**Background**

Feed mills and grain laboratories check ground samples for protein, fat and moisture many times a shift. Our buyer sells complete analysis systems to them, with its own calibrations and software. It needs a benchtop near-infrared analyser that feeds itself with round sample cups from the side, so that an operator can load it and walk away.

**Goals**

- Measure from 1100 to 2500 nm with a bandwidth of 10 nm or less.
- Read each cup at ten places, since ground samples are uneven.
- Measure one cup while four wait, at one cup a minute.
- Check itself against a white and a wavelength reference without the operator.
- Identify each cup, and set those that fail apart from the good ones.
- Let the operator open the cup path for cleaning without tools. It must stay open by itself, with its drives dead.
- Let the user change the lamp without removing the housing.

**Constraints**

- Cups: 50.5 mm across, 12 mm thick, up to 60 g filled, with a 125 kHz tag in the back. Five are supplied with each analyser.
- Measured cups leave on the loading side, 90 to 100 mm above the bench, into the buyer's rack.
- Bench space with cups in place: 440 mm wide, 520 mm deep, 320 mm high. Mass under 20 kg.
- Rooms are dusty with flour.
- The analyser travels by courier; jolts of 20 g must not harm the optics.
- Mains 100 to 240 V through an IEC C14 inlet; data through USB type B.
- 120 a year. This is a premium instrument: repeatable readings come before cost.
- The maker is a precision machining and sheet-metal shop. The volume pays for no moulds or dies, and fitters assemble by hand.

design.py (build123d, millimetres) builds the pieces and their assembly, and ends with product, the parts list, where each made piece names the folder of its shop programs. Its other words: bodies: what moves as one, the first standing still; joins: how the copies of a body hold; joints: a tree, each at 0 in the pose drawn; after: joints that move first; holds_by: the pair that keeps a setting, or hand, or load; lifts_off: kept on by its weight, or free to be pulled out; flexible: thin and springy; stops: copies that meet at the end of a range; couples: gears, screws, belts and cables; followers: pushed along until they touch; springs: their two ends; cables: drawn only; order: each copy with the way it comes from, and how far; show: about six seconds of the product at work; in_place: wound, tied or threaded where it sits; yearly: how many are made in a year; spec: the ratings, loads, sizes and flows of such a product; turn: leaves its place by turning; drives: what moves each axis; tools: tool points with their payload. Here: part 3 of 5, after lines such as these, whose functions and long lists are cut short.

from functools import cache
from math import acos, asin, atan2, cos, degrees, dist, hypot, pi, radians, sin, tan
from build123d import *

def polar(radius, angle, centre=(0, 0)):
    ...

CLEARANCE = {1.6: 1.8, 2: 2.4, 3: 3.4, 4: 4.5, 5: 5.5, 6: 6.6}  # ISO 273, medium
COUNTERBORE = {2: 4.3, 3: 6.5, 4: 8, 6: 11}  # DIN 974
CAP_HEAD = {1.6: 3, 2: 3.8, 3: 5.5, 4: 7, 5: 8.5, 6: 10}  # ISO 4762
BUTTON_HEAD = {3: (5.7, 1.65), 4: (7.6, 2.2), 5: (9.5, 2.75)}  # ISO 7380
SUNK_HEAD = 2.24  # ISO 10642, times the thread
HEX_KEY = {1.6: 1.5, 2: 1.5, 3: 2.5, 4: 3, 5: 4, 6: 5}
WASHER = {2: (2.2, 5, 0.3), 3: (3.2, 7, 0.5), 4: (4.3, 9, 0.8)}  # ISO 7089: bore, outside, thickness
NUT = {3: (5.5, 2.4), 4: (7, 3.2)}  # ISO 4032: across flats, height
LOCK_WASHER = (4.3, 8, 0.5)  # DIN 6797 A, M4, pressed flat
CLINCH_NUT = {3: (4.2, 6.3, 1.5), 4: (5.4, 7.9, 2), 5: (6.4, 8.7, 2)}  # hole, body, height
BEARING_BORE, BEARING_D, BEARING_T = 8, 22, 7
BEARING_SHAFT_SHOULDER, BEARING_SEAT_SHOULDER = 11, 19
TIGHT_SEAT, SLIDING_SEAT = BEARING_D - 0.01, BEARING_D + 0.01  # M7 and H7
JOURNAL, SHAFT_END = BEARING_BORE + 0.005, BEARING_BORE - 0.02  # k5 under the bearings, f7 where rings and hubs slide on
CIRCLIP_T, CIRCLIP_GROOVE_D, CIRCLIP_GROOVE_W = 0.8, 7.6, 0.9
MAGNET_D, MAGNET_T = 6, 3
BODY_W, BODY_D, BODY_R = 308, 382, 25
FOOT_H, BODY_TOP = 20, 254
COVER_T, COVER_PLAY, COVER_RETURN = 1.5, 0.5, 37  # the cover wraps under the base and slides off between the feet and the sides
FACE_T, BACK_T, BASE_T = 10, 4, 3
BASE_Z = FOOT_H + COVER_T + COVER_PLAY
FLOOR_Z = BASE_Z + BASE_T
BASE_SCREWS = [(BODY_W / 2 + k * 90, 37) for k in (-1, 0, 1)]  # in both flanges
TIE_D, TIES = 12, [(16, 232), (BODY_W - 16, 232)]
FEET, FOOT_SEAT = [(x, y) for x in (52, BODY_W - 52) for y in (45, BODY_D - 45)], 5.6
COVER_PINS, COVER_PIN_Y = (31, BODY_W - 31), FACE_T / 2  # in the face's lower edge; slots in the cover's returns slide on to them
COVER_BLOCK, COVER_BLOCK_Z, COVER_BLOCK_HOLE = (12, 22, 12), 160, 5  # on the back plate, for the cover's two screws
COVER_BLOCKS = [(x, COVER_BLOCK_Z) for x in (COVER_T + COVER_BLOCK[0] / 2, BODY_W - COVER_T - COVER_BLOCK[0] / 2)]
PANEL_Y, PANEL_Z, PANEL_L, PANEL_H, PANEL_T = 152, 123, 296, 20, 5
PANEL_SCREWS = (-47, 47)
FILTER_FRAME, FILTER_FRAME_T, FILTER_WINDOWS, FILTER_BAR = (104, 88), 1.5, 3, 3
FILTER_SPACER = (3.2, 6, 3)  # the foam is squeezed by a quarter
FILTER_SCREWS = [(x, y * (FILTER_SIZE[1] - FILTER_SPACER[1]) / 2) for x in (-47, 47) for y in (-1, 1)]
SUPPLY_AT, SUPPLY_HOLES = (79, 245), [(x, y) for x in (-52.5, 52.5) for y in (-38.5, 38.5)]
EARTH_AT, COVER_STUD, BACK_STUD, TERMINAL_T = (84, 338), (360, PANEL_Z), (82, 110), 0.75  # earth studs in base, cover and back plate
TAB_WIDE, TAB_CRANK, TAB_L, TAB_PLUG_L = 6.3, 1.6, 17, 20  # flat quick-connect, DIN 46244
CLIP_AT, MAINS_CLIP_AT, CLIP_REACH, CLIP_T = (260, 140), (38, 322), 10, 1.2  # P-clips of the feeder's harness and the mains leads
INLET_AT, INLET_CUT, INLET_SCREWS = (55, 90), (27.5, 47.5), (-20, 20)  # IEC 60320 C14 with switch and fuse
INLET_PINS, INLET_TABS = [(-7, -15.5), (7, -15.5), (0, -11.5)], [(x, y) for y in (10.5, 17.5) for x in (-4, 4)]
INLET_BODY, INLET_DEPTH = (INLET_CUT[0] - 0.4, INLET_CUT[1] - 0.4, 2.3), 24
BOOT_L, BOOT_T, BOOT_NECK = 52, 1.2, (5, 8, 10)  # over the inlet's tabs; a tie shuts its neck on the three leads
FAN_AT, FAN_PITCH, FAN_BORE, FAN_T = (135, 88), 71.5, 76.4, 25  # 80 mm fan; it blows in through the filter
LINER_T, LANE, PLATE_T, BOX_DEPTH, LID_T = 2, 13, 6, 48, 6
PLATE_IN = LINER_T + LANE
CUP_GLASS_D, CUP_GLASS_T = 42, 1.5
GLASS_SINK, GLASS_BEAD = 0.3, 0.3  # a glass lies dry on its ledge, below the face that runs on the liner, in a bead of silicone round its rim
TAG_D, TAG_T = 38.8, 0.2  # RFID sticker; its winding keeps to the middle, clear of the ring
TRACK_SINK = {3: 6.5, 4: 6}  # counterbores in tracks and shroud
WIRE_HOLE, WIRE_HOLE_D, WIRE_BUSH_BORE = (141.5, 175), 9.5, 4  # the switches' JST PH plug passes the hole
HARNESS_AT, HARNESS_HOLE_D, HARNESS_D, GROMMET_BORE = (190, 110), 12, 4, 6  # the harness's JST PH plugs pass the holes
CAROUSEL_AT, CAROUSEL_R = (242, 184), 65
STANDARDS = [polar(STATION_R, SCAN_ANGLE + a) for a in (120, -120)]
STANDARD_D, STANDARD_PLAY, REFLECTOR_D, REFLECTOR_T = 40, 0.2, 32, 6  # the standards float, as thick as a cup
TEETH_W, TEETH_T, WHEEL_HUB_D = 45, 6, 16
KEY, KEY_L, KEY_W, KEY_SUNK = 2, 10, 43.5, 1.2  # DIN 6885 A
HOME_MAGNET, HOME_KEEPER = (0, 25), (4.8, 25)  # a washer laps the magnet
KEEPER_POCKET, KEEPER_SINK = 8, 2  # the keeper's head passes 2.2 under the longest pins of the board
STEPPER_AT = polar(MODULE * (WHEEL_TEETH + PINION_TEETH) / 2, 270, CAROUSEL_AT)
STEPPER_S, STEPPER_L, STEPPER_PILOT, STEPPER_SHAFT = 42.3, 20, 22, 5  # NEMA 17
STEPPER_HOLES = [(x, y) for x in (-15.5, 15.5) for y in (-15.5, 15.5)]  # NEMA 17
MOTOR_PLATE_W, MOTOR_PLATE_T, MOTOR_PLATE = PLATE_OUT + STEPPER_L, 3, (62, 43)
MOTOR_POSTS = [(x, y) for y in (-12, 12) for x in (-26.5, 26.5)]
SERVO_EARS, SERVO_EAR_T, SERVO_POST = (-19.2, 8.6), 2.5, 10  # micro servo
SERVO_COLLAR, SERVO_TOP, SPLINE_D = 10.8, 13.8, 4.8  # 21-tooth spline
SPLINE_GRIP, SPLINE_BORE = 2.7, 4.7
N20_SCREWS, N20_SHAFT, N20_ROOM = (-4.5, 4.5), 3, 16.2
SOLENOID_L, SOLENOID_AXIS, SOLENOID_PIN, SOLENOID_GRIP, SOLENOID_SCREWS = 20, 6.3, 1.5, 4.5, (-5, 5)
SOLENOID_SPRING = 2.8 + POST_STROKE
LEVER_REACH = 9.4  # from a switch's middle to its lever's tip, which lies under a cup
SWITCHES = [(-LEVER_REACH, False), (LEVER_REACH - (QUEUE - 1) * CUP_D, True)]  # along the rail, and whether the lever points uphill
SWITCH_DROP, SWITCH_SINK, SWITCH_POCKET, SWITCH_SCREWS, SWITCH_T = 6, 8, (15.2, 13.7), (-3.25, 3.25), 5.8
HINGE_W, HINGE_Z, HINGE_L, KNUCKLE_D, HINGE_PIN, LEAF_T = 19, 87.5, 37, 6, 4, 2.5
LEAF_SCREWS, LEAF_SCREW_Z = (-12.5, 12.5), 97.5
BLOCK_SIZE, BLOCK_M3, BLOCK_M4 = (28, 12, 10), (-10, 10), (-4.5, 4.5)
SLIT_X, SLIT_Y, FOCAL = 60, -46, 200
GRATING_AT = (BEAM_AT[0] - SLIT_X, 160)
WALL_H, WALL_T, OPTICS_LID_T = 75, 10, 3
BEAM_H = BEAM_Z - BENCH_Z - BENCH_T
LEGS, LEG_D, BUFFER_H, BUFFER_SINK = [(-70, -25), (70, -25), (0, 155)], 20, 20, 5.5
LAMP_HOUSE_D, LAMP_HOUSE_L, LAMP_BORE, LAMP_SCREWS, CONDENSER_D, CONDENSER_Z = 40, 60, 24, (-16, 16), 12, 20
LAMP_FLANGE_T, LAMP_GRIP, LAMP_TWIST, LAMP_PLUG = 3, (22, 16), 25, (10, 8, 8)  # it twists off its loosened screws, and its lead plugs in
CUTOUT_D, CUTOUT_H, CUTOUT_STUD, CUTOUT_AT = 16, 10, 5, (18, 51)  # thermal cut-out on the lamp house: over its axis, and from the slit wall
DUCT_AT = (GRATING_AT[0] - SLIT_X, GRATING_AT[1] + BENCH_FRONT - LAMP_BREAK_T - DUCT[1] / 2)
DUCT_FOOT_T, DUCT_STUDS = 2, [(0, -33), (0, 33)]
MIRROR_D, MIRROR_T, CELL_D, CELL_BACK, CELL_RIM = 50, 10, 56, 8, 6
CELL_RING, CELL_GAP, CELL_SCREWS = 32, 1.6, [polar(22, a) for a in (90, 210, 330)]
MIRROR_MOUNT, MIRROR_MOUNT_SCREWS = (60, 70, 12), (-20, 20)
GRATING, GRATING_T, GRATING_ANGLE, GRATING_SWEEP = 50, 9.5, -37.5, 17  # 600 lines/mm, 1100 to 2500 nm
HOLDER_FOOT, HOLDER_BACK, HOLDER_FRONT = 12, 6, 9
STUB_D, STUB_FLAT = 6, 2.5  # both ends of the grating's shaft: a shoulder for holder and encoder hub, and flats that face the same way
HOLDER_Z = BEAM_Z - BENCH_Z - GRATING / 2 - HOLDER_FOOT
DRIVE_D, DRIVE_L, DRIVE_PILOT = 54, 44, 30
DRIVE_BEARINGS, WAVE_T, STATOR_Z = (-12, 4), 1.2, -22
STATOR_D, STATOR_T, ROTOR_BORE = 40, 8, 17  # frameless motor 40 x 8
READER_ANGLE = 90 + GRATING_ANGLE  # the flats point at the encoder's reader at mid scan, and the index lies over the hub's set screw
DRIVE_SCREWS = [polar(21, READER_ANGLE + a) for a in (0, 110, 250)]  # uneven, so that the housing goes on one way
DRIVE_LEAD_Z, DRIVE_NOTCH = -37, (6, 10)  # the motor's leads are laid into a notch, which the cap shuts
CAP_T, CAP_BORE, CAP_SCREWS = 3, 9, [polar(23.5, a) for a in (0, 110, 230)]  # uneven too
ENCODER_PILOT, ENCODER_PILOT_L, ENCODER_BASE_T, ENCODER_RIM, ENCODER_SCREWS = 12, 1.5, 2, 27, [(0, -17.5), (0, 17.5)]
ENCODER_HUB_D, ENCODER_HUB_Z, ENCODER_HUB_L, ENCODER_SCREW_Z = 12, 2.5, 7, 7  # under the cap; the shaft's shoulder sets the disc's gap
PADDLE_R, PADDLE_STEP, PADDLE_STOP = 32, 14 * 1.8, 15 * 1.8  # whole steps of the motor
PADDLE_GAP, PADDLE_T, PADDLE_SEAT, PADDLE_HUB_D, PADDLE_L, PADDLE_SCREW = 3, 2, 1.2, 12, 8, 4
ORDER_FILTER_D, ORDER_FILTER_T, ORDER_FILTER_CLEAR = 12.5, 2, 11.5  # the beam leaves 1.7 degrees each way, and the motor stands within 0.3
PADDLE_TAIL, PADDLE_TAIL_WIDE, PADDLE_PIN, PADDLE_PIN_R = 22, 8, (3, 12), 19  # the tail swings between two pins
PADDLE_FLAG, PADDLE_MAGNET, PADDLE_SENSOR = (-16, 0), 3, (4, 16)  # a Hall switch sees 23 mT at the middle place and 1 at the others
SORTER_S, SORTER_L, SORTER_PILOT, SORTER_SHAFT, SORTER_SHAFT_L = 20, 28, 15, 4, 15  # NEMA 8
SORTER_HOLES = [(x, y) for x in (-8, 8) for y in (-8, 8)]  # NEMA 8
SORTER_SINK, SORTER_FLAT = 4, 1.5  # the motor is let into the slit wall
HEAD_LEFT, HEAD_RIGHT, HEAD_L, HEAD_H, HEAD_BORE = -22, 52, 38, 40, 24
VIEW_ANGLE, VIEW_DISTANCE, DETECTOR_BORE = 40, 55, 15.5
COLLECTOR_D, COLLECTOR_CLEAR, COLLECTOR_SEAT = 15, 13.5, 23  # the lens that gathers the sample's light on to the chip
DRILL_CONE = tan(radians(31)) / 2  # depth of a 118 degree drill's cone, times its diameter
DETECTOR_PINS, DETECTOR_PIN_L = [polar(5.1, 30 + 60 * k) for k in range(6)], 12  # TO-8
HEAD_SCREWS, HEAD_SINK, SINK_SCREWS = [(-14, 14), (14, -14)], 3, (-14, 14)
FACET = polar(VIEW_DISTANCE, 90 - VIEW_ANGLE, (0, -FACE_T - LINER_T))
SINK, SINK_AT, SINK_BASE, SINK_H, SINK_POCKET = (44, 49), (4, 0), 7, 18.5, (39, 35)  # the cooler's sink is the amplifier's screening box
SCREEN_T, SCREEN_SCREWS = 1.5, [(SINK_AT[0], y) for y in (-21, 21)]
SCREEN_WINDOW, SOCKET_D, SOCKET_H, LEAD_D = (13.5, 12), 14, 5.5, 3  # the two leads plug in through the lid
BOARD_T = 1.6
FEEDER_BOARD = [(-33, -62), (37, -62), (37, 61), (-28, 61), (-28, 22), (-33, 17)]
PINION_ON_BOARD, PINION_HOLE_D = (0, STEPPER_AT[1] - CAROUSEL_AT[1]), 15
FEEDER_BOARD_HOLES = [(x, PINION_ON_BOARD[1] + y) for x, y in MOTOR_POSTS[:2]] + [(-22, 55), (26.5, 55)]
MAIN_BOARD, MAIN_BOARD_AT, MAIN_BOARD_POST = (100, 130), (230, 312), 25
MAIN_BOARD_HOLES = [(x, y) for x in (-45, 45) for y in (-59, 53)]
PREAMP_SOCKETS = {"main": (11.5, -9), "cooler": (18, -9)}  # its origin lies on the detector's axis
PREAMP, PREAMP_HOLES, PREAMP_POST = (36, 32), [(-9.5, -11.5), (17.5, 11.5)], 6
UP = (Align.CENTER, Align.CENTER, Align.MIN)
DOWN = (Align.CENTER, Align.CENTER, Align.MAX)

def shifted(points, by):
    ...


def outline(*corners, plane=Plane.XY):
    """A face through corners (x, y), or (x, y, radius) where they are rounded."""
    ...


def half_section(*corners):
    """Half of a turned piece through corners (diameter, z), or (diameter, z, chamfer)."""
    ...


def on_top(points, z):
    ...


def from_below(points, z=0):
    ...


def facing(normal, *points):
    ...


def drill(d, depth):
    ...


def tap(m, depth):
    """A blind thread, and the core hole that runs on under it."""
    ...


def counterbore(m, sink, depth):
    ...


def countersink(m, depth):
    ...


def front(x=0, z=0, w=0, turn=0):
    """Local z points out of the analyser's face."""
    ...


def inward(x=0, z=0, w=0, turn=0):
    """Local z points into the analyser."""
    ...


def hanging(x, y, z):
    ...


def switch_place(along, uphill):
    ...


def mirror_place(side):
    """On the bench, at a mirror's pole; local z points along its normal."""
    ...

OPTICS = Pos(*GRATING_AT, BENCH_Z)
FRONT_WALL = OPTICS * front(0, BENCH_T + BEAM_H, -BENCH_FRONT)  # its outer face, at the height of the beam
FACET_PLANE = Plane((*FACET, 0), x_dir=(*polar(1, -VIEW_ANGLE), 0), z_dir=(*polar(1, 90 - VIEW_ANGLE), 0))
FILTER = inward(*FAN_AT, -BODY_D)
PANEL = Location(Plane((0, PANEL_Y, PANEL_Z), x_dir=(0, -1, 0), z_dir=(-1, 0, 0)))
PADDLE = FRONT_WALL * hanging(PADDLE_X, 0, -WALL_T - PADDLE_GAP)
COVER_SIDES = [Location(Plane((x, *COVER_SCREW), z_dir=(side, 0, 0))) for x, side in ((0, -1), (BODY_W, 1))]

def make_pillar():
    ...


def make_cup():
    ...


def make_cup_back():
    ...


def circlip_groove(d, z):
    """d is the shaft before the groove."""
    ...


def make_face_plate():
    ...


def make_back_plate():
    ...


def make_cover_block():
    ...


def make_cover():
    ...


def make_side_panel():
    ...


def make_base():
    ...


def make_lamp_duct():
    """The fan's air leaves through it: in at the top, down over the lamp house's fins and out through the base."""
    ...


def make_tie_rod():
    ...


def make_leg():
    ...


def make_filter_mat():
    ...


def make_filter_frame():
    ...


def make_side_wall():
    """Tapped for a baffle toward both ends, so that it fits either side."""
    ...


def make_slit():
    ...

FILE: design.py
def make_mirror_cell():
    top = CELL_BACK + CELL_RIM
    with BuildPart() as cell:
        revolve(half_section((0, -1), (CELL_RING, -1), (CELL_RING, 0), (CELL_D, 0, 0.5), (CELL_D, top, 0.5), (MIRROR_D + 0.1, top, 0.3),
                             (MIRROR_D + 0.1, CELL_BACK), (0, CELL_BACK)), Axis.Z)
        with on_top(CELL_SCREWS, CELL_BACK):
            drill(3, CELL_BACK)
    return cell.part


def make_mirror_mount():
    wide, high, thick = MIRROR_MOUNT
    with BuildPart() as mount:
        with Locations((0, high / 2 - BEAM_H)):
            Box(wide, high, thick)
        with on_top(CELL_SCREWS, thick / 2):
            drill(CLEARANCE[3], thick)
        with facing((0, -1, 0), *[(x, -BEAM_H, 0) for x in MIRROR_MOUNT_SCREWS]):
            tap(4, 9.5)
    return mount.part


def make_drive_housing():
    top, bore = DRIVE_BEARINGS[1] + BEARING_T, STATOR_D + 0.05
    spring = DRIVE_BEARINGS[0] + BEARING_T + WAVE_T
    with BuildPart() as housing:
        revolve(half_section(
            (bore, -DRIVE_L, 0.5), (DRIVE_D, -DRIVE_L, 0.5), (DRIVE_D, 0, 0.5), (DRIVE_PILOT - 0.02, 0), (DRIVE_PILOT - 0.02, top, 0.5),
            (TIGHT_SEAT, top, 0.3), (TIGHT_SEAT, DRIVE_BEARINGS[1]), (BEARING_SEAT_SHOULDER, DRIVE_BEARINGS[1]), (BEARING_SEAT_SHOULDER, spring),
            (SLIDING_SEAT, spring), (SLIDING_SEAT, STATOR_Z + 6, 0.3), (STATOR_D - 1.5, STATOR_Z + 6), (STATOR_D - 1.5, STATOR_Z), (bore, STATOR_Z)), Axis.Z)
        with on_top(DRIVE_SCREWS, 0):
            tap(3, 8.5)
        with from_below(CAP_SCREWS, -DRIVE_L):
            tap(3, 6)
        with Locations((0, 0, -DRIVE_L)):  # the motor's leads
            Box(DRIVE_NOTCH[0], DRIVE_D, DRIVE_NOTCH[1], align=(Align.CENTER, Align.MIN, Align.MIN), mode=Mode.SUBTRACT)
    return housing.part


def make_drive_cap():
    pilot, tip = ENCODER_PILOT - 0.02, -CAP_T - ENCODER_PILOT_L
    with BuildPart() as cap:
        revolve(half_section((CAP_BORE, tip), (pilot, tip, 0.3), (pilot, -CAP_T), (DRIVE_D, -CAP_T, 0.5), (DRIVE_D, 0), (STATOR_D, 0),
                             (STATOR_D, 1.5, 0.4), (CAP_BORE, 1.5)), Axis.Z)
        with on_top(CAP_SCREWS, 0):
            drill(CLEARANCE[3], CAP_T)
        with on_top([polar(y, READER_ANGLE + 90) for _, y in ENCODER_SCREWS], 1.5):
            drill(3, CAP_T + 1.5)
    return cap.part


def make_grating_shaft():
    rotor, seat, stub, top = STATOR_Z + 2, ROTOR_BORE - 0.03, STUB_D - 0.02, HOLDER_Z + HOLDER_FOOT - 1
    low, hub = rotor - STATOR_T - 4, -DRIVE_L - CAP_T - ENCODER_HUB_Z
    end = hub - ENCODER_HUB_L - 0.5
    with BuildPart() as shaft:
        revolve(half_section(
            (0, end), (stub, end, 0.4), (stub, hub), (SHAFT_END, hub), (SHAFT_END, low), (seat, low, 0.5), (seat, rotor), (ROTOR_BORE + 2, rotor),
            (ROTOR_BORE + 2, rotor + 2), (BEARING_SHAFT_SHOULDER, rotor + 2), (BEARING_SHAFT_SHOULDER, DRIVE_BEARINGS[0]),
            (JOURNAL, DRIVE_BEARINGS[0]), *circlip_groove(JOURNAL, DRIVE_BEARINGS[1] + BEARING_T + CIRCLIP_T - CIRCLIP_GROOVE_W),
            (SHAFT_END, HOLDER_Z, 0.3), (stub, HOLDER_Z), (stub, top, 0.4), (0, top)), Axis.Z)
        for start, stop in ((HOLDER_Z + 2, top), (end, hub - 1.5)):  # flats for the set screws
            with Locations((0, STUB_FLAT, start)):
                Box(STUB_D, 1, stop - start, align=(Align.CENTER, Align.MIN, Align.MIN), mode=Mode.SUBTRACT)
    return shaft.part


def make_grating_holder():
    back, top = -GRATING_T - HOLDER_BACK, HOLDER_FOOT + GRATING
    with BuildPart() as holder:
        extrude(outline((back, 0), (HOLDER_FRONT, 0), (HOLDER_FRONT, HOLDER_FOOT), (-GRATING_T, HOLDER_FOOT), (-GRATING_T, top), (back, top),
                        plane=Plane.YZ), GRATING / 2, both=True)
        with from_below([(0, 0)]):
            drill(STUB_D, HOLDER_FOOT)
        with facing((0, 1, 0), (0, HOLDER_FRONT, HOLDER_FOOT / 2)):
            drill(4, HOLDER_FRONT)
    return holder.part


def paddle_filters():
    return [polar(PADDLE_R, k * PADDLE_STEP) for k in (0, 1)]


def make_paddle():
    """Two filters and a blank; its hub bottoms on the motor's shaft."""
    spread, rim, half = PADDLE_STEP + 14, PADDLE_R + 8, PADDLE_TAIL_WIDE / 2
    with BuildPart() as paddle:
        with BuildSketch() as plan:
            Polygon((-PADDLE_TAIL, half), (-PADDLE_TAIL, -half), (0, -half), polar(rim, -spread), polar(2 * rim, 0), polar(rim, spread), (0, half), align=None)
            Circle(rim, mode=Mode.INTERSECT)
            fillet([v for v in plan.vertices() if abs(v.Y) > rim / 2], 7.5)
            fillet(plan.vertices().group_by(Axis.X)[0], 1)
            Circle(PADDLE_HUB_D / 2)
            fillet([v for v in plan.vertices() if abs(hypot(v.X, v.Y) - PADDLE_HUB_D / 2) < 0.01], 3.1)
        extrude(amount=PADDLE_T)
        Cylinder(PADDLE_HUB_D / 2, PADDLE_L, align=UP)
        with on_top(paddle_filters(), PADDLE_T):
            drill(ORDER_FILTER_D + 0.1, PADDLE_SEAT)
            drill(ORDER_FILTER_CLEAR, PADDLE_T)
        with on_top([PADDLE_FLAG], PADDLE_T):
            drill(PADDLE_MAGNET + 0.1, PADDLE_SEAT)
        with from_below([(0, 0)]):
            drill(SORTER_SHAFT + 0.05, SORTER_SINK + SORTER_SHAFT_L - WALL_T - PADDLE_GAP)
        with facing((0, -1, 0), (0, -PADDLE_HUB_D / 2, PADDLE_SCREW)):
            drill(3, PADDLE_HUB_D / 2)
    return paddle.part


def make_detector_head():
    slope = tan(radians(VIEW_ANGLE))
    with BuildPart() as head:
        extrude(outline((HEAD_LEFT, 0, 2), (HEAD_RIGHT, 0, 2), (HEAD_RIGHT, FACET[1] - (HEAD_RIGHT - FACET[0]) * slope),
                        (FACET[0] - (HEAD_L - FACET[1]) / slope, HEAD_L), (HEAD_LEFT, HEAD_L, 2)), HEAD_H / 2, both=True)
        with facing((0, 1, 0), (0, HEAD_L, 0)):
            drill(HEAD_BORE, HEAD_L)
        with facing((0, 1, 0), *[(x, HEAD_L, z) for x, z in HEAD_SCREWS]):
            counterbore(4, HEAD_SINK, HEAD_L)
        with Locations(FACET_PLANE):
            drill(DETECTOR_BORE, COLLECTOR_SEAT)
            with Locations((0, 0, -COLLECTOR_SEAT)):
                Cone(0, DETECTOR_BORE / 2, DRILL_CONE * DETECTOR_BORE, align=DOWN, mode=Mode.SUBTRACT)
            drill(COLLECTOR_CLEAR, VIEW_DISTANCE)
            with Locations(*[(0, y) for y in SINK_SCREWS]):
                tap(3, 6)
    return head.part


def make_heat_sink():
    """Leads the cooler's heat into the head, and screens the amplifier, which plugs on to the detector's pins inside it."""
    with BuildPart() as sink:
        with BuildSketch(), Locations(SINK_AT):
            RectangleRounded(*SINK, 2)
        extrude(amount=SINK_H)
        with BuildSketch(Plane.XY.offset(SINK_BASE)), Locations(SINK_AT):
            RectangleRounded(*SINK_POCKET, 3.1)
        extrude(amount=SINK_H, mode=Mode.SUBTRACT)
        for d, places in ((2, DETECTOR_PINS), (CLEARANCE[3], [(0, y) for y in SINK_SCREWS]), (3, PREAMP_HOLES)):
            with on_top(places, SINK_BASE):
                drill(d, SINK_BASE)
        with on_top(SCREEN_SCREWS, SINK_H):
            tap(3, 7.5)
    return sink.part


def make_screen_lid():
    (x0, y), (x1, _) = PREAMP_SOCKETS.values()
    with BuildPart() as lid:
        with BuildSketch():
            with Locations(SINK_AT):
                RectangleRounded(*SINK, 2)
            with Locations(((x0 + x1) / 2, y)):
                RectangleRounded(*SCREEN_WINDOW, 1, mode=Mode.SUBTRACT)
            with Locations(*SCREEN_SCREWS):
                Circle(CLEARANCE[3] / 2, mode=Mode.SUBTRACT)
        extrude(amount=SCREEN_T)
    return lid.part


# ---------------------------------------------------------------- circuit boards, bare
def board(corners, holes):
    with BuildPart() as laminate:
        extrude(outline(*corners), BOARD_T)
        for place, d in holes:
            with on_top([place], BOARD_T):
                drill(d, BOARD_T)
    return laminate.part


def rectangle_corners(wide, long):
    return [(x * wide / 2, y * long / 2) for x, y in ((-1, -1), (1, -1), (1, 1), (-1, 1))]


def make_feeder_board():
    return board(FEEDER_BOARD, [(place, 3.2) for place in FEEDER_BOARD_HOLES] + [(PINION_ON_BOARD, PINION_HOLE_D)])


def make_main_board():
    return board(rectangle_corners(*MAIN_BOARD), [(place, 3.2) for place in MAIN_BOARD_HOLES])


def make_preamp_board():
    return board(shifted(rectangle_corners(*PREAMP), SINK_AT), [(place, 3.2) for place in PREAMP_HOLES] + [(pin, 0.8) for pin in DETECTOR_PINS])


# ---------------------------------------------------------------- standard parts
def shank(m, length):
    revolve(half_section((0, 0), (0, -length), (m, -length, 0.11 * m), (m, 0)), Axis.Z)


def key_socket(across, top, depth):
    with BuildSketch(Plane.XY.offset(top)) as socket:
        RegularPolygon(across / 2, 6, major_radius=False)
    extrude(socket.sketch, -depth, mode=Mode.SUBTRACT)


def make_cap_screw(m, length):
    with BuildPart() as screw:
        revolve(half_section((0, 0), (CAP_HEAD[m], 0), (CAP_HEAD[m], m, 0.08 * m), (0, m)), Axis.Z)
        shank(m, length)
        key_socket(HEX_KEY[m], m, 0.55 * m)
    return screw.part


def make_button_screw(m, length):
    d, h = BUTTON_HEAD[m]
    with BuildPart() as screw:
        with BuildSketch(Plane.XZ):
            with BuildLine():
                Polyline((0.2 * d, h), (0, h), (0, 0), (d / 2, 0), (d / 2, 0.15 * h))
                RadiusArc((d / 2, 0.15 * h), (0.2 * d, h), -0.55 * d)
            make_face()
        revolve(axis=Axis.Z)
        shank(m, length)
        key_socket(m / 2 + 0.5, h, 0.6 * h)
    return screw.part


def make_sunk_screw(m, length):
    with BuildPart() as screw:
        Cone(m / 2, SUNK_HEAD * m / 2, (SUNK_HEAD - 1) * m / 2, align=DOWN)
        shank(m, length)
        key_socket(m / 2 + 0.5, 0, 0.44 * m)
    return screw.part


def make_set_screw(m, length):
    with BuildPart() as screw:
        shank(m, length)
        key_socket(m / 2, 0, 0.39 * length)
    return screw.part


def make_thumb_screw():
    with BuildPart() as screw:
        revolve(half_section((0, 0), (8, 0), (8, 2, 0.5), (4.5, 2), (4.5, 5), (9.5, 5, 0.3), (9.5, 7.5, 0.3), (0, 7.5)), Axis.Z)
        with Locations((0, 0, 5)), PolarLocations(4.75, 24):
            Box(0.6, 0.6, 2.5, rotation=(0, 0, 45), align=UP, mode=Mode.SUBTRACT)  # straight knurl
        shank(3, 10)
    return screw.part


def make_nut(m, locking=False):
    across, height = NUT[m]
    with BuildPart() as nut:
        with BuildSketch():
            RegularPolygon(across / 2, 6, major_radius=False)
            Circle(m / 2, mode=Mode.SUBTRACT)
        extrude(amount=height)
        if locking:  # the collar round the nylon ring
            revolve(half_section((m, height), (0.95 * across, height), (0.8 * across, m + 1), (m, m + 1)), Axis.Z)
    return nut.part


def make_lock_washer():
    with BuildPart() as washer:
        add(make_ring(*LOCK_WASHER))
        with PolarLocations(LOCK_WASHER[1] / 2, 8):
            Box(1.6, 1.2, LOCK_WASHER[2], align=UP, mode=Mode.SUBTRACT)  # between the teeth
    return washer.part


def make_clinch_nut(m):
    hole, body, height = CLINCH_NUT[m]
    with BuildPart() as nut:
        revolve(half_section((m, -0.9), (hole, -0.9), (hole, 0), (body, 0), (body, height), (m, height)), Axis.Z)
    return nut.part


def make_stud(m, length):
    """Self-clinching; its head lies flush in the sheet."""
    with BuildPart() as stud:
        revolve(half_section((0, 0), (m, 0), (m, length, 0.11 * m), (0, length)), Axis.Z)
    return stud.part


def make_disc(d, thickness, edge=0):
    with BuildPart() as disc:
        Cylinder(d / 2, thickness, align=UP)
        if edge:
            chamfer(disc.edges().filter_by(GeomType.CIRCLE), edge)
    return disc.part


def make_ring(bore, d, thickness):
    with BuildPart() as ring:
        with BuildSketch():
            Circle(d / 2)
            Circle(bore / 2, mode=Mode.SUBTRACT)
        extrude(amount=thickness)
    return ring.part


def make_dowel(d, length):
    return make_disc(d, length, 0.1 * d)


def make_magnet():
    return make_disc(MAGNET_D, MAGNET_T, 0.2)


def make_o_ring(bore, cord):
    with BuildPart() as ring:
        Torus((bore + cord) / 2, cord / 2)
    return ring.part


def make_bearing_inner():
    """With its raceway."""
    with BuildPart() as ring:
        revolve(half_section((BEARING_BORE, 0), (12.5, 0), (12.5, 3), (12.1, 3), (12.1, BEARING_T - 3), (12.5, BEARING_T - 3),
                             (12.5, BEARING_T), (BEARING_BORE, BEARING_T)), Axis.Z)
    return ring.part


def make_bearing_outer():
    """With shields and balls."""
    with BuildPart() as ring:
        revolve(half_section((13, 0.3), (19, 0.3), (19, 0), (BEARING_D, 0, 0.3), (BEARING_D, BEARING_T, 0.3), (19, BEARING_T),
                             (19, BEARING_T - 0.3), (13, BEARING_T - 0.3), (13, BEARING_T - 3.02), (12.14, BEARING_T - 3.02),
                             (12.14, 3.02), (13, 3.02)), Axis.Z)
    return ring.part


def make_circlip():
    inner, lug = CIRCLIP_GROOVE_D / 2, 2.1
    with BuildPart() as ring:
        with BuildSketch():
            with Locations((0, 0.3)):
                Circle(inner + 1.2)
            with Locations((-lug, -2.3), (lug, -2.3)):
                Rectangle(2.4, 7, align=(Align.CENTER, Align.MAX))
            Circle(inner + 3.2, mode=Mode.INTERSECT)
            Circle(inner, mode=Mode.SUBTRACT)
            Rectangle(1.8, 10, align=(Align.CENTER, Align.MAX), mode=Mode.SUBTRACT)
            with Locations((-lug, -5.4), (lug, -5.4)):
                Circle(0.6, mode=Mode.SUBTRACT)  # for the pliers
        extrude(amount=CIRCLIP_T)
    return ring.part


def make_wave_washer():
    wave = (WAVE_T - 0.3) / 2
    rims = [Edge.make_spline([(*polar(d / 2, a), wave + wave * cos(radians(3 * a))) for a in range(0, 360, 10)], periodic=True)
            for d in (17.8, 21.6)]
    with BuildPart() as washer:
        extrude(Face.make_surface_from_curves(*rims), amount=0.3, dir=(0, 0, 1))
    return washer.part


def make_key():
    with BuildPart() as key:
        with BuildSketch(Plane.YZ):
            SlotOverall(KEY_L, KEY, rotation=90)
        extrude(amount=KEY)
    return key.part


def make_standoff(m, length, stud=0):
    across, depth = 1.5 * m + 1, min(6 if m == 3 else 4, length - 1.5)
    with BuildPart() as standoff:
        with BuildSketch():
            RegularPolygon(across / 2, 6, major_radius=False, rotation=30)
        extrude(amount=length)
        with on_top([(0, 0)], length):
            drill(m, depth if stud else 8)
        if stud:
            shank(m, stud)
        else:
            with from_below([(0, 0)]):
                drill(m, 8)
    return standoff.part


# ---------------------------------------------------------------- bought units
def make_hinge_fixed():
    """Cranked friction hinge with three knuckles; its pin is the z axis."""
    r, third = KNUCKLE_D / 2, HINGE_L / 6
    with BuildPart() as leaf:
        with Locations((0, -r)):
            Box(HINGE_W - 1, LEAF_T, HINGE_L, align=(Align.MAX, Align.MIN, Align.CENTER))
        Cylinder(r, HINGE_L)
        Cylinder(r + 0.2, 2 * third + 0.4, mode=Mode.SUBTRACT)
        Cylinder(HINGE_PIN / 2, HINGE_L)
        with facing((0, -1, 0), *[(BLOCK_SIZE[2] / 2 - HINGE_W, -r, z) for z in BLOCK_M3]):
            drill(CLEARANCE[3], LEAF_T)
    return leaf.part


def make_hinge_moving():
    r, third, seat = KNUCKLE_D / 2, HINGE_L / 6, PLATE_IN - HINGE_W
    with BuildPart() as leaf:
        extrude(outline((seat - LEAF_T, r - LEAF_T, LEAF_T), (0, r - LEAF_T), (0, r), (seat, r), (seat, 14), (seat - LEAF_T, 14)), HINGE_L / 2, both=True)
        Cylinder(r + 0.2, HINGE_L, mode=Mode.SUBTRACT)
        Cylinder(r, 2 * third)
        with Locations((0, r)):
            Box(-seat, LEAF_T, 2 * third, align=(Align.MAX, Align.MAX, Align.CENTER))
        Cylinder(HINGE_PIN / 2, HINGE_L, mode=Mode.SUBTRACT)
        with facing((1, 0, 0), *[(seat, LEAF_SCREW_Z - HINGE_Z, z) for z in LEAF_SCREWS]):
            drill(CLEARANCE[3], LEAF_T)
    return leaf.part


def stepper_slice(top, length, side=STEPPER_S, corner=4.5):
    with BuildPart() as block:
        with Locations((0, 0, top)):
            Box(side, side, length, align=DOWN)
        chamfer(block.edges().filter_by(Axis.Z), corner)
    return block.part


def make_stepper_caps():
    with BuildPart() as caps:
        add(stepper_slice(0, 5))
        add(stepper_slice(6 - STEPPER_L, 6))
        Cylinder(STEPPER_PILOT / 2, 2, align=UP)
        with on_top([(0, 0)], 2):
            drill(STEPPER_SHAFT + 0.2, 6)
            drill(9, 0.6)
        with on_top(STEPPER_HOLES, 0):
            drill(3, 4.5)
        with Locations((0, -STEPPER_S / 2, 3.6 - STEPPER_L)):
            Box(6.3, 4, 2.7)  # the leads come out here
    return caps.part


def make_stepper_stator():
    return stepper_slice(-5, STEPPER_L - 11)


def make_stepper_shaft():
    with BuildPart() as shaft:
        revolve(half_section((0, -3.8), (STEPPER_SHAFT, -3.8), (STEPPER_SHAFT, 22, 0.3), (0, 22)), Axis.Z)
        with Locations((0, STEPPER_SHAFT / 2 - 0.5, 22)):
            Box(STEPPER_SHAFT, 1, 15, align=(Align.CENTER, Align.MIN, Align.MAX), mode=Mode.SUBTRACT)
    return shaft.part


def make_sorter_caps():
    with BuildPart() as caps:
        add(stepper_slice(0, 5, SORTER_S, 2))
        add(stepper_slice(6 - SORTER_L, 6, SORTER_S, 2))
        Cylinder(SORTER_PILOT / 2, 1.5, align=UP)
        with on_top([(0, 0)], 1.5):
            drill(SORTER_SHAFT + 0.2, 5.5)
            drill(7.2, 0.6)
        with on_top(SORTER_HOLES, 0):
            drill(2, 2.5)
        with Locations((0, SORTER_S / 2, 3.6 - SORTER_L)):
            Box(5.1, 4, 2.7)  # the leads come out here
    return caps.part


def make_sorter_stator():
    return stepper_slice(-5, SORTER_L - 11, SORTER_S, 2)


def make_sorter_shaft():
    with BuildPart() as shaft:
        revolve(half_section((0, -3.8), (SORTER_SHAFT, -3.8), (SORTER_SHAFT, SORTER_SHAFT_L, 0.25), (0, SORTER_SHAFT_L)), Axis.Z)
        with Locations((0, -SORTER_FLAT, SORTER_SHAFT_L)):
            Box(SORTER_SHAFT, 1, 10, align=(Align.CENTER, Align.MAX, Align.MAX), mode=Mode.SUBTRACT)
    return shaft.part


def make_servo_case():
    middle = sum(SERVO_EARS) / 2
    with BuildPart() as case:
        with BuildSketch(Plane.XY.offset(-15.9)), Locations((middle, 0)):
            RectangleRounded(22.8, 12.2, 0.6)
        extrude(amount=22.7)
        with BuildSketch(), Locations((middle, 0)):
            RectangleRounded(32.3, 12.2, 1)
        extrude(amount=SERVO_EAR_T)
        Cylinder(5.8, SERVO_COLLAR, align=UP)
        with Locations((-6.6, 0)):
            Cylinder(2.8, SERVO_COLLAR, align=UP)
        with on_top([(0, 0)], SERVO_COLLAR):
            drill(SPLINE_D + 0.1, 2)
        with on_top([(x, 0) for x in SERVO_EARS], SERVO_EAR_T):
            drill(2.2, SERVO_EAR_T)
    return case.part


def make_servo_output():
    with BuildPart() as output, Locations((0, 0, SERVO_TOP)):
        Cylinder(SPLINE_D / 2, SERVO_TOP - SERVO_COLLAR + 2, align=DOWN)
        with PolarLocations(SPLINE_D / 2, 21):
            Box(0.5, 0.3, SPLINE_GRIP, align=DOWN, mode=Mode.SUBTRACT)  # between the teeth
        drill(2, 4)
    return output.part


def make_gear_motor():
    with BuildPart() as motor:
        Box(12, 10, 1.5, align=DOWN)
        with Locations((0, 0, -8), (0, 0, -26)):
            Box(12, 10, 1, align=DOWN)  # the gearbox's rear plate and the encoder's board
        with Locations((4.9, -3.9, -0.5), (-4.9, 3.9, -0.5)):
            Cylinder(1, 8, align=DOWN)
        with Locations((-1.8, -1.8, -5)):
            Cylinder(2.9, 3.2, align=DOWN)  # a middle gear
        Cylinder(2, 0.8, align=UP)
        Cylinder(N20_SHAFT / 2 + 0.03, 4, mode=Mode.SUBTRACT)
        with on_top([(x, 0) for x in N20_SCREWS], 0):
            drill(1.6, 1.5)
        with BuildSketch(Plane.XY.offset(-9)):
            Circle(6)
            Rectangle(13, 10, mode=Mode.INTERSECT)
        extrude(amount=-15)
        with Locations((0, 0, -24)):
            Cylinder(2.5, 5, align=DOWN)
        with Locations((0, 0, -29)):
            Cylinder(3.8, 3, align=DOWN)  # the encoder's magnet
    return motor.part


def make_gear_motor_shaft():
    with BuildPart() as shaft:
        with Locations((0, 0, -4.5)):
            Cylinder(N20_SHAFT / 2, 14.5, align=UP)
            Cylinder(3.5, 2.8, align=UP)  # the last gear
        with Locations((0, 1, 1)):
            Box(N20_SHAFT, 1, 10, align=(Align.CENTER, Align.MIN, Align.MIN), mode=Mode.SUBTRACT)
    return shaft.part


def along_plunger(x):
    return Locations(Location((x, 0, SOLENOID_AXIS), (0, 90, 0)))


def make_solenoid_frame():
    with BuildPart() as frame:
        Box(SOLENOID_L, 12, 11, align=UP)
        with Locations((0, 0, 1)):
            Box(SOLENOID_L - 2, 12, 11, align=UP, mode=Mode.SUBTRACT)
        with on_top([(x, 0) for x in SOLENOID_SCREWS], 1):
            drill(2, 1)
        with along_plunger(-SOLENOID_L / 2):
            Cylinder(2, 6, align=UP)  # fixed core
            Cylinder(SOLENOID_PIN / 2 + 0.05, SOLENOID_L, mode=Mode.SUBTRACT)
        with along_plunger(SOLENOID_L / 2):
            drill(4.1, 1)
    return frame.part


def make_solenoid_coil():
    with BuildPart() as coil, along_plunger(0):
        Cylinder(4.3, SOLENOID_L - 2)
        with Locations((0, 0, 1.5 - SOLENOID_L / 2), (0, 0, SOLENOID_L / 2 - 1.5)):
            Box(9.4, 11.5, 1)  # the bobbin's ends
        Cylinder(2.05, SOLENOID_L, mode=Mode.SUBTRACT)
    return coil.part


def make_solenoid_plunger():
    """Drawn switched off."""
    with BuildPart() as plunger:
        with along_plunger(0):
            Cylinder(2, SOLENOID_L / 2 + SOLENOID_SPRING + 5, align=UP)
            Cylinder(SOLENOID_PIN / 2, SOLENOID_L / 2 + SOLENOID_GRIP, align=DOWN)
        with along_plunger(SOLENOID_L / 2 + SOLENOID_SPRING):
            Cylinder(3.6, 0.6, align=UP)  # clip that holds the spring
    return plunger.part


def make_solenoid_spring():
    wire, turns = 0.3, 5
    with BuildPart() as spring:
        with BuildLine():
            coil = Helix((SOLENOID_SPRING - wire) / turns, SOLENOID_SPRING - wire, 2.45,
                         center=((SOLENOID_L + wire) / 2, 0, SOLENOID_AXIS), direction=(1, 0, 0))
        with BuildSketch(Plane(origin=coil @ 0, z_dir=coil % 0)):
            Circle(wire / 2)
        sweep(is_frenet=True)
    return spring.part


def make_switch_case():
    with BuildPart() as case:
        with Locations((0, 1.75)):
            Box(12.8, 6.5, SWITCH_T, align=UP)
        chamfer(case.edges().filter_by(Axis.Z), 0.4)
        with on_top([(x, 0) for x in SWITCH_SCREWS], SWITCH_T):
            drill(2, SWITCH_T)
        with Locations((-5.4, 5.3, SWITCH_T / 2)):
            Cylinder(0.6, 3.2, mode=Mode.SUBTRACT)  # the lever's hinge
        with Locations(*[(x, -3.25, SWITCH_T / 2) for x in (-5.08, 0, 5.08)]):
            Box(0.5, 3.5, 1.2)  # terminals
    return case.part


def make_switch_lever():
    with BuildPart() as lever, Locations(Location((-5.4, 5.3, SWITCH_T / 2), (0, 0, 2.1))):
        Cylinder(0.6, 3.2)
        Box(5.4 + LEVER_REACH, 0.3, 3.2, align=(Align.MIN, Align.CENTER, Align.CENTER))
    return lever.part


def make_stator_stack():
    with BuildPart() as stack:
        add(make_ring(25.5, STATOR_D, STATOR_T))
        with PolarLocations(12.75, 12):
            Box(2.4, 1.2, STATOR_T, align=UP, mode=Mode.SUBTRACT)  # slot mouths
    return stack.part


def make_stator_windings():
    with BuildPart() as windings:
        for seat, end in ((0, -3.6), (STATOR_T, STATOR_T + 3.6)):
            revolve(half_section((28.1, seat), (STATOR_D - 3, seat), (STATOR_D - 3, end, 1), (28.1, end, 1)), Axis.Z)
            with Locations((0, 0, end)), PolarLocations(16.3, 12):
                Box(7, 0.8, 5.4, mode=Mode.SUBTRACT)  # between the coils
    return windings.part


def make_stator_sensors():
    with BuildPart() as sensors:
        with BuildSketch(Plane.XY.offset(STATOR_T + 3.6)):
            Circle(18.3)
            Circle(13.2, mode=Mode.SUBTRACT)
            Rectangle(STATOR_D, STATOR_D, align=(Align.MAX, Align.CENTER), mode=Mode.SUBTRACT)
        extrude(amount=1.2)
        with Locations((0, 0, STATOR_T + 0.2)), PolarLocations(13.4, 3, -17, 51):
            Box(1, 2.8, 4, align=UP)  # Hall sensors
    return sensors.part


def make_rotor():
    with BuildPart() as rotor, Locations((0, 0, STATOR_T / 2)):
        Cylinder(12.35, STATOR_T + 4)
        Cylinder(ROTOR_BORE / 2, STATOR_T + 4, mode=Mode.SUBTRACT)
        with PolarLocations(12.35, 14):
            Box(4.2, 0.5, STATOR_T + 4, mode=Mode.SUBTRACT)  # between the magnets
    return rotor.part


def make_encoder_base():
    """The reader and the socket lie to +x."""
    with BuildPart() as base:
        with BuildSketch():
            Circle(15)
            SlotCenterToCenter(dist(*ENCODER_SCREWS), 6.5, rotation=90)
            Circle(ENCODER_PILOT / 2, mode=Mode.SUBTRACT)
            with Locations(*ENCODER_SCREWS):
                Circle(3.2 / 2, mode=Mode.SUBTRACT)
        extrude(amount=ENCODER_BASE_T)
        with Locations((0, 0, ENCODER_BASE_T)):
            add(make_ring(ENCODER_RIM - 1.2, ENCODER_RIM, 1.5))  # the cover is pushed on to this
        with Locations((10, 0, ENCODER_BASE_T)):
            Box(4, 4, 1, align=UP)  # reader
        with Locations((13, 0)):
            Box(8, 12, ENCODER_BASE_T, align=(Align.MIN, Align.CENTER, Align.MIN))
        with Locations((18, 0)):
            Box(6, 12, 4.5, align=UP)  # socket
    return base.part


def make_encoder_disc():
    low, top = ENCODER_HUB_Z, ENCODER_HUB_Z + ENCODER_HUB_L
    with BuildPart() as disc:
        revolve(half_section((STUB_D, low), (ENCODER_HUB_D, low), (ENCODER_HUB_D, 4), (25, 4), (25, 4.6), (ENCODER_HUB_D, 4.6),
                             (ENCODER_HUB_D, top, 0.3), (STUB_D, top)), Axis.Z)
        with facing((1, 0, 0), (ENCODER_HUB_D / 2, 0, ENCODER_SCREW_Z)):
            drill(3, ENCODER_HUB_D / 2)
    return disc.part


def make_encoder_cover():
    with BuildPart() as cover:
        revolve(half_section((ENCODER_RIM, ENCODER_BASE_T), (ENCODER_RIM + 2, ENCODER_BASE_T), (ENCODER_RIM + 2, 12, 0.5), (0, 12), (0, 11),
                             (ENCODER_RIM, 11)), Axis.Z)
    return cover.part


def make_lens(d, rim, bulge):
    with BuildPart() as lens:
        with BuildSketch(Plane.XZ):
            with BuildLine():
                TangentArc((0, rim + bulge), (d / 2, rim), tangent=(1, 0))
                Polyline((d / 2, rim), (d / 2, 0), (0, 0), (0, rim + bulge))
            make_face()
        revolve(axis=Axis.Z)
    return lens.part


def make_mirror():
    return make_lens(MIRROR_D, MIRROR_T, -MIRROR_D ** 2 / (16 * FOCAL))


def make_grating():
    with BuildPart() as blank:
        Box(GRATING, GRATING_T, GRATING, align=(Align.CENTER, Align.MAX, Align.MIN))
    return blank.part


def make_lamp_holder():
    top = LAMP_FLANGE_T + LAMP_GRIP[1]
    with BuildPart() as holder:
        revolve(half_section((0, -4), (LAMP_BORE - 0.1, -4, 0.5), (LAMP_BORE - 0.1, 0), (LAMP_HOUSE_D, 0), (LAMP_HOUSE_D, LAMP_FLANGE_T),
                             (LAMP_GRIP[0], LAMP_FLANGE_T), (LAMP_GRIP[0], top, 1), (0, top)), Axis.Z)
        with BuildSketch(), PolarLocations(0, 2):  # bayonet slots, and notches that pass the screws' heads
            SlotArc(Edge.make_circle(LAMP_SCREWS[1], start_angle=0, end_angle=LAMP_TWIST), CLEARANCE[3])
            SlotCenterPoint(polar(LAMP_HOUSE_D / 2, LAMP_TWIST), polar(LAMP_SCREWS[1], LAMP_TWIST), COUNTERBORE[3])
        extrude(amount=LAMP_FLANGE_T, mode=Mode.SUBTRACT)
        with on_top([(0, 0)], top):
            drill(LAMP_PLUG[0], LAMP_PLUG[1])
    return holder.part


def make_lamp_plug():
    d, inside, outside = LAMP_PLUG
    with BuildPart() as plug:
        revolve(half_section((0, -inside), (d, -inside, 0.5), (d, 0), (d + 4, 0), (d + 4, outside, 1), (0, outside)), Axis.Z)
    return plug.part


def make_lamp_cutout():
    """Bimetal switch on a stud."""
    with BuildPart() as cutout:
        Cylinder(CUTOUT_D / 2, CUTOUT_H, align=UP)
        shank(4, CUTOUT_STUD)
    return cutout.part


def make_lamp_bulb():
    with BuildPart() as bulb:
        with Locations((0, 0, -4)):
            Cylinder(4.5, 13, align=DOWN)
        fillet(bulb.edges().group_by(Axis.Z)[0], 4)
    return bulb.part


def make_detector():
    """TO-8 can; its base lies on the heat sink."""
    with BuildPart() as can:
        revolve(half_section((0, 0), (15.2, 0), (15.2, -1), (14, -1), (14, -10, 0.6), (6, -10), (6, -9.5), (0, -9.5)), Axis.Z)
        with Locations(*DETECTOR_PINS):
            Cylinder(0.25, DETECTOR_PIN_L, align=UP)
    return can.part


def make_detector_socket():
    """Hangs under the preamp board, which its tails are soldered into."""
    with BuildPart() as socket:
        Cylinder(SOCKET_D / 2, SOCKET_H, align=DOWN)
        with from_below(DETECTOR_PINS, -SOCKET_H):
            drill(0.5, SOCKET_H - 0.5)
        with Locations(*DETECTOR_PINS):
            Cylinder(0.35, BOARD_T + 1, align=UP)
    return socket.part


def make_fan_frame():
    with BuildPart() as frame:
        with BuildSketch(Plane.XY, Plane.XY.offset(FAN_T - 4)):
            RectangleRounded(80, 80, 3.5)
        extrude(amount=4)
        Cylinder(39.8, FAN_T, align=UP)
        Cylinder(FAN_BORE / 2, FAN_T, align=UP, mode=Mode.SUBTRACT)
        Cylinder(17.5, 3, align=UP)
        with PolarLocations(28, 4):
            Box(22, 4.2, 3, align=UP)  # struts
        with Locations((0, 0, FAN_T)), GridLocations(FAN_PITCH, FAN_PITCH, 2, 2):
            drill(4.3, FAN_T)
    return frame.part


def make_fan_rotor():
    with BuildPart() as blade:
        for radius, lean in ((17, 48), (36, 38)):
            with BuildSketch(Plane((radius, 0, 14), (0, *polar(1, lean)), (1, 0, 0))):
                Rectangle(18.5 / sin(radians(lean)) - 6, 1)
        loft()
    with BuildPart() as rotor:
        with Locations((0, 0, 3.4)):
            Cylinder(17.5, 21, align=UP)
        fillet(rotor.edges().group_by(Axis.Z)[-1], 1.4)
        with PolarLocations(0, 7):
            add(blade.part)
    return rotor.part

def make_inlet():
    with BuildPart() as inlet:
        with BuildSketch():
            RectangleRounded(31, 51.5, 2)
            SlotOverall(50, 10)
        extrude(amount=3)
        with BuildSketch():
            RectangleRounded(*INLET_BODY)
        extrude(amount=-INLET_DEPTH)
        extrude(outline((-12.3, -21.8), (12.3, -21.8), (12.3, -10.2), (7.3, -5.2), (-7.3, -5.2), (-12.3, -10.2), plane=Plane.XY.offset(3)),
                -16.5, mode=Mode.SUBTRACT)
        with on_top(INLET_PINS, -14):
            Box(2, 4, 15.5, align=UP)
        with on_top(INLET_PINS + INLET_TABS, -INLET_DEPTH):
            Box(0.8, 4.8, 8, align=DOWN)
        with Locations((0, 14, 3)):
            Box(19.2, 13, 9, align=DOWN, mode=Mode.SUBTRACT)  # the rocker's well
        with BuildSketch(Plane.XY.offset(3)):  # fuse drawer
            Rectangle(24, 8)
            Rectangle(23, 7, mode=Mode.SUBTRACT)
        extrude(amount=-1.5, mode=Mode.SUBTRACT)
        with on_top([(x, 0) for x in INLET_SCREWS], 3):
            countersink(3, 3)
    return inlet.part


def make_inlet_rocker():
    with BuildPart() as rocker:
        extrude(outline((-8.8, 3.8), (0, 3.8), (8.8, 6.5), (8.2, -6), (-8.2, -6), plane=Plane.XZ.offset(-14)), 6.3, both=True)
    return rocker.part


def make_inlet_boot():
    bore, neck, length = BOOT_NECK
    with BuildPart() as boot:
        with BuildSketch(Plane.XY.offset(-BACK_T)):
            RectangleRounded(*INLET_BODY)
            offset(amount=BOOT_T)
        extrude(amount=BACK_T - BOOT_L - BOOT_T)
        with BuildSketch(Plane.XY.offset(-BACK_T)):
            RectangleRounded(*INLET_BODY)
        extrude(amount=BACK_T - BOOT_L, mode=Mode.SUBTRACT)
        with on_top([(0, 0)], -BOOT_L):
            Cylinder(neck / 2, length, align=DOWN)
            drill(bore, length)
    return boot.part


def make_boot_clamp():
    """A cable tie, drawn round the boot's skirt."""
    strap, wide, head = 1, 2.5, (5, 3.6, 4.7)
    skirt = (INLET_BODY[0] + 2 * BOOT_T, INLET_BODY[1] + 2 * BOOT_T, INLET_BODY[2] + BOOT_T)
    with BuildPart() as tie:
        with BuildSketch():
            RectangleRounded(*skirt)
            offset(amount=strap)
            RectangleRounded(*skirt, mode=Mode.SUBTRACT)
        extrude(amount=wide / 2, both=True)
        with Locations((0, (skirt[1] + head[1]) / 2)):
            Box(*head)
    return tie.part


def supply_terminal(k):
    """0 to 6: plus, plus, minus, minus, earth, neutral, live."""
    return 56, -40.75 + 9.5 * k


def make_supply():
    with BuildPart() as supply:
        with Locations((-8.5, 0)):
            Box(112, 97, 30, align=UP)
        Box(129, 97, 1.5, align=UP)
        with Locations((55, supply_terminal(3)[1])):
            Box(15, 68, 17, align=UP)
            with GridLocations(0, 9.5, 1, 8):
                Box(15, 1.5, 25, align=UP)  # walls between the terminals
        with on_top([supply_terminal(k) for k in range(7)], 17):
            Cylinder(3.3, 2.5, align=UP)
        with Locations((-8.5, 0, 30)), GridLocations(8, 8, 12, 10):
            drill(5, 1)  # vents
        with from_below(SUPPLY_HOLES):
            drill(3, 2.5)
    return supply.part


def make_terminal_cover():
    """Clips on to the walls between the supply's terminals."""
    with BuildPart() as cover:
        extrude(outline((47.8, 25), (62.5, 25), (62.5, 22.5), (63.7, 22.5), (63.7, 26.2, 1), (47.8, 26.2),
                        plane=Plane.XZ.offset(-supply_terminal(3)[1])), 34, both=True)
    return cover.part


def make_foot():
    with BuildPart() as foot:
        revolve(half_section((5.3, 0), (25, 0), (21, -BASE_Z, 1.2), (11, -BASE_Z), (11, -FOOT_SEAT), (12.6, -FOOT_SEAT),
                             (12.6, 1 - FOOT_SEAT), (5.3, 1 - FOOT_SEAT)), Axis.Z)
    return foot.part


def make_buffer_lower():
    with BuildPart() as plate:
        Cylinder(LEG_D / 2 - 0.3, 2, align=UP)
        shank(6, 18)
    return plate.part


def make_buffer_rubber():
    with BuildPart() as rubber:
        revolve(half_section((0, 2), (LEG_D, 2), (LEG_D, BUFFER_H - 2), (9.4, BUFFER_H - 2), (9.4, BUFFER_H - 7), (0, BUFFER_H - 7)), Axis.Z)
    return rubber.part


def make_buffer_upper():
    with BuildPart() as plate, Locations((0, 0, BUFFER_H)):
        Cylinder(LEG_D / 2 - 0.3, 2, align=DOWN)
        Cylinder(4.7, 7, align=DOWN)
        drill(6, 6)
    return plate.part


def make_ring_terminal():
    with BuildPart() as terminal:
        with BuildSketch():
            Circle(4)
            Rectangle(7.5, 2.8, align=(Align.MIN, Align.CENTER))
            Circle(2.15, mode=Mode.SUBTRACT)
        extrude(amount=TERMINAL_T)
        with BuildSketch(Plane.YZ.offset(7)), Locations((0, 1.65)):
            Circle(2.15)
        extrude(amount=10)
    return terminal.part


def make_earth_tab():
    t = TERMINAL_T
    with BuildPart() as tab:
        extrude(outline((0, 0), (5, 0), (7, TAB_CRANK), (TAB_L, TAB_CRANK), (TAB_L, TAB_CRANK + t), (6.7, TAB_CRANK + t), (4.7, t), (0, t),
                        plane=Plane.XZ), TAB_WIDE / 2, both=True)
        Cylinder(4, t, align=UP)
        Cylinder(2.15, t, align=UP, mode=Mode.SUBTRACT)
    return tab.part


def make_earth_plug():
    """Drawn on its tab."""
    start = TAB_L - 8
    with BuildPart() as plug, Locations((start, 0, TAB_CRANK + TERMINAL_T / 2)):
        Box(TAB_PLUG_L / 2, TAB_WIDE + 2.7, 4, align=(Align.MIN, Align.CENTER, Align.CENTER))
        with Locations(Rot(0, 90, 0)):
            Cylinder(2.15, TAB_PLUG_L, align=UP)
        Box(TAB_L - start, TAB_WIDE, TERMINAL_T, align=(Align.MIN, Align.CENTER, Align.CENTER), mode=Mode.SUBTRACT)
    return plug.part


def make_p_clip(bore=HARNESS_D, m=4):
    """The cable runs along y; the screw lies to +x."""
    r, wide = bore / 2 + CLIP_T, 10
    with BuildPart() as clip:
        with BuildSketch():
            with Locations((CLIP_REACH, 0)):
                Circle(wide / 2)
            Rectangle(CLIP_REACH, wide, align=(Align.MIN, Align.CENTER))
            with Locations((CLIP_REACH, 0)):
                Circle(m / 2 + 0.2, mode=Mode.SUBTRACT)
        extrude(amount=2 * CLIP_T)
        with Locations(Location((0, 0, r), (90, 0, 0))):
            Cylinder(r, wide)
            Cylinder(bore / 2, wide, mode=Mode.SUBTRACT)
    return clip.part


def make_cable_tie(bundle=HARNESS_D):
    """Drawn round a bundle that runs along y, with its tail cut off."""
    r, strap, wide, head = bundle / 2, 1, 2.5, (5, 4.7, 3.6)
    with BuildPart() as tie:
        with Locations((-r - strap / 2, 0, -r - head[2] / 2)):
            Box(*head)
            fillet(tie.edges().filter_by(Axis.Z), 1)
            fillet(tie.faces().sort_by(Axis.Z)[0].edges(), strap / 3)
            Box(2 * strap, wide + 0.6, head[2], mode=Mode.SUBTRACT)
            Box(strap, wide, head[2])
        with BuildSketch(Plane.XZ):
            for size, mode in ((r + strap, Mode.ADD), (r, Mode.SUBTRACT)):
                Circle(size, mode=mode)
                Rectangle(size, size, align=Align.MAX, mode=mode)
        extrude(amount=wide / 2, both=True)
    return tie.part


def make_wire_bush():
    """Slit, so that it goes round the wires once their plug is through the hole."""
    d, rim = WIRE_HOLE_D, WIRE_HOLE_D + 1.5
    with BuildPart() as bush:
        revolve(half_section((WIRE_BUSH_BORE, 1, 0.3), (rim, 1), (rim, 0), (d + 0.2, 0), (d + 0.2, -PLATE_T, 0.5), (WIRE_BUSH_BORE, -PLATE_T)), Axis.Z)
        Box(0.3, rim, 3 * PLATE_T, align=(Align.CENTER, Align.MAX, Align.CENTER), mode=Mode.SUBTRACT)
    return bush.part


def make_grommet(panel):
    """Slit, so that it goes round the harness once its plug is through the hole."""
    d, rim = HARNESS_HOLE_D, HARNESS_HOLE_D + 2
    with BuildPart() as grommet:
        revolve(half_section((GROMMET_BORE, 1, 0.5), (rim, 1), (rim, 0), (d, 0), (d, -panel), (rim, -panel), (rim, -panel - 1),
                             (GROMMET_BORE, -panel - 1, 0.5)), Axis.Z)
        Box(0.3, rim, 3 * panel, align=(Align.CENTER, Align.MIN, Align.CENTER), mode=Mode.SUBTRACT)
    return grommet.part


# ---------------------------------------------------------------- assembly
if __name__ == "__main__":
    cup, cup_back, cup_glass, cup_tag = make_cup(), make_cup_back(), make_disc(CUP_GLASS_D, CUP_GLASS_T), make_disc(TAG_D, TAG_T)
    inner_ring, outer_ring, circlip, magnet = make_bearing_inner(), make_bearing_outer(), make_circlip(), make_magnet()
    servo_post, p_clip = make_standoff(2, SERVO_POST, 3), make_p_clip()
    pillar, side_wall, slit, leg, tie_rod = make_pillar(), make_side_wall(), make_slit(), make_leg(), make_tie_rod()
    cap, button, sunk = cache(make_cap_screw), cache(make_button_screw), cache(make_sunk_screw)
    washer = {m: make_ring(*sizes) for m, sizes in WASHER.items()}
    lock_nut, earth_stud, terminal, shim = make_nut(4, locking=True), make_stud(4, 12), make_ring_terminal(), WASHER[3][2]
    track_seat = {m: LINER_T + sink for m, sink in TRACK_SINK.items()}
    switches = [switch_place(*switch) for switch in SWITCHES]
    mirrors = [OPTICS * mirror_place(side) for side in (-1, 1)]
    ports = [FRONT_WALL * Pos(side * SLIT_X, 0) for side in (-1, 1)]
    stator = OPTICS * hanging(0, 0, STATOR_Z) * Rot(0, 0, -90)
    duct_studs, keeper_w = shifted(DUCT_STUDS, DUCT_AT), TEETH_W + TEETH_T - KEEPER_SINK
    legs, board_posts = shifted(LEGS, GRATING_AT), shifted(MAIN_BOARD_HOLES, MAIN_BOARD_AT)
    motor_posts, feeder_posts = shifted(MOTOR_POSTS, STEPPER_AT), shifted(FEEDER_BOARD_HOLES, CAROUSEL_AT)
    standards, keeper = shifted(STANDARDS, CAROUSEL_AT), shifted([HOME_KEEPER], CAROUSEL_AT)[0]
    order_filter = make_disc(ORDER_FILTER_D, ORDER_FILTER_T)
    filters = [PADDLE * Pos(x, y, PADDLE_T - PADDLE_SEAT) for x, y in paddle_filters()]
    reflector, reflector_w = make_disc(REFLECTOR_D, REFLECTOR_T), LINER_T + GLASS_SINK + CUP_GLASS_T + 0.1
    motor_top = MOTOR_PLATE_W + MOTOR_PLATE_T

    assembly = Compound(children=[
        # chassis
        Pos(0, 0, BASE_Z) * make_base(),  # Base-1
        front(w=-FACE_T) * make_face_plate(),  # Face plate-1
        front(w=-BODY_D) * make_back_plate(),  # Back plate-1
        front() * make_cover(),  # Cover-1
        *[Pos(x, COVER_PIN_Y, FOOT_H) * make_dowel(4, 8) for x in COVER_PINS],  # Cover pin
        *[front(x, z, BACK_T - BODY_D) * make_cover_block() for x, z in COVER_BLOCKS],  # Cover block
        *[inward(x, z - COVER_BLOCK_HOLE, -BODY_D) * button(4, 12) for x, z in COVER_BLOCKS],  # Cover block screw
        *[place * button(4, 8) for place in COVER_SIDES],  # Cover screw
        *[inward(x, z, -FACE_T) * tie_rod for x, z in TIES],  # Tie rod
        *[front(x, z) * sunk(4, 20) for x, z in TIES],  # Tie rod screw
        *[inward(x, z, -FACE_T - BASE_T) * cap(4, 8) for x, z in BASE_SCREWS],  # Face screw
        *[inward(x, z, -BODY_D) * button(4, 12) for x, z in BASE_SCREWS + TIES],  # Back screw
        *[front(x, z, BACK_T + BASE_T - BODY_D) * make_clinch_nut(4) for x, z in BASE_SCREWS],  # Flange nut
        *[Pos(x, y, FLOOR_Z) * make_clinch_nut(5) for x, y in FEET],  # Foot nut
        *[Pos(x, y, BASE_Z) * make_foot() for x, y in FEET],  # Foot
        *[Pos(x, y, BASE_Z - FOOT_SEAT) * make_ring(5.3, 12.6, 1) for x, y in FEET],  # Foot washer
        *[hanging(x, y, BASE_Z - FOOT_SEAT) * button(5, 12) for x, y in FEET],  # Foot screw
        PANEL * make_side_panel(),  # Side panel-1
        *[PANEL * Pos(x, 0, PANEL_T) * make_thumb_screw() for x in PANEL_SCREWS],  # Thumb screw
        *[PANEL * hanging(x, 0, -COVER_T) * make_clinch_nut(3) for x in PANEL_SCREWS],  # Clinch nut
        FILTER * make_filter_mat(),  # Filter mat-1
        *[FILTER * Pos(x, y) * make_ring(*FILTER_SPACER) for x, y in FILTER_SCREWS],  # Filter spacer
        FILTER * Pos(0, 0, FILTER_SPACER[2]) * make_filter_frame(),  # Filter frame-1
        *[FILTER * Pos(x, y, FILTER_SPACER[2] + FILTER_FRAME_T) * button(3, 8) for x, y in FILTER_SCREWS],  # Filter frame screw
        Pos(*DUCT_AT, FLOOR_Z) * make_lamp_duct(),  # Lamp duct-1
        *[Pos(x, y, BASE_Z) * earth_stud for x, y in duct_studs],  # Duct stud
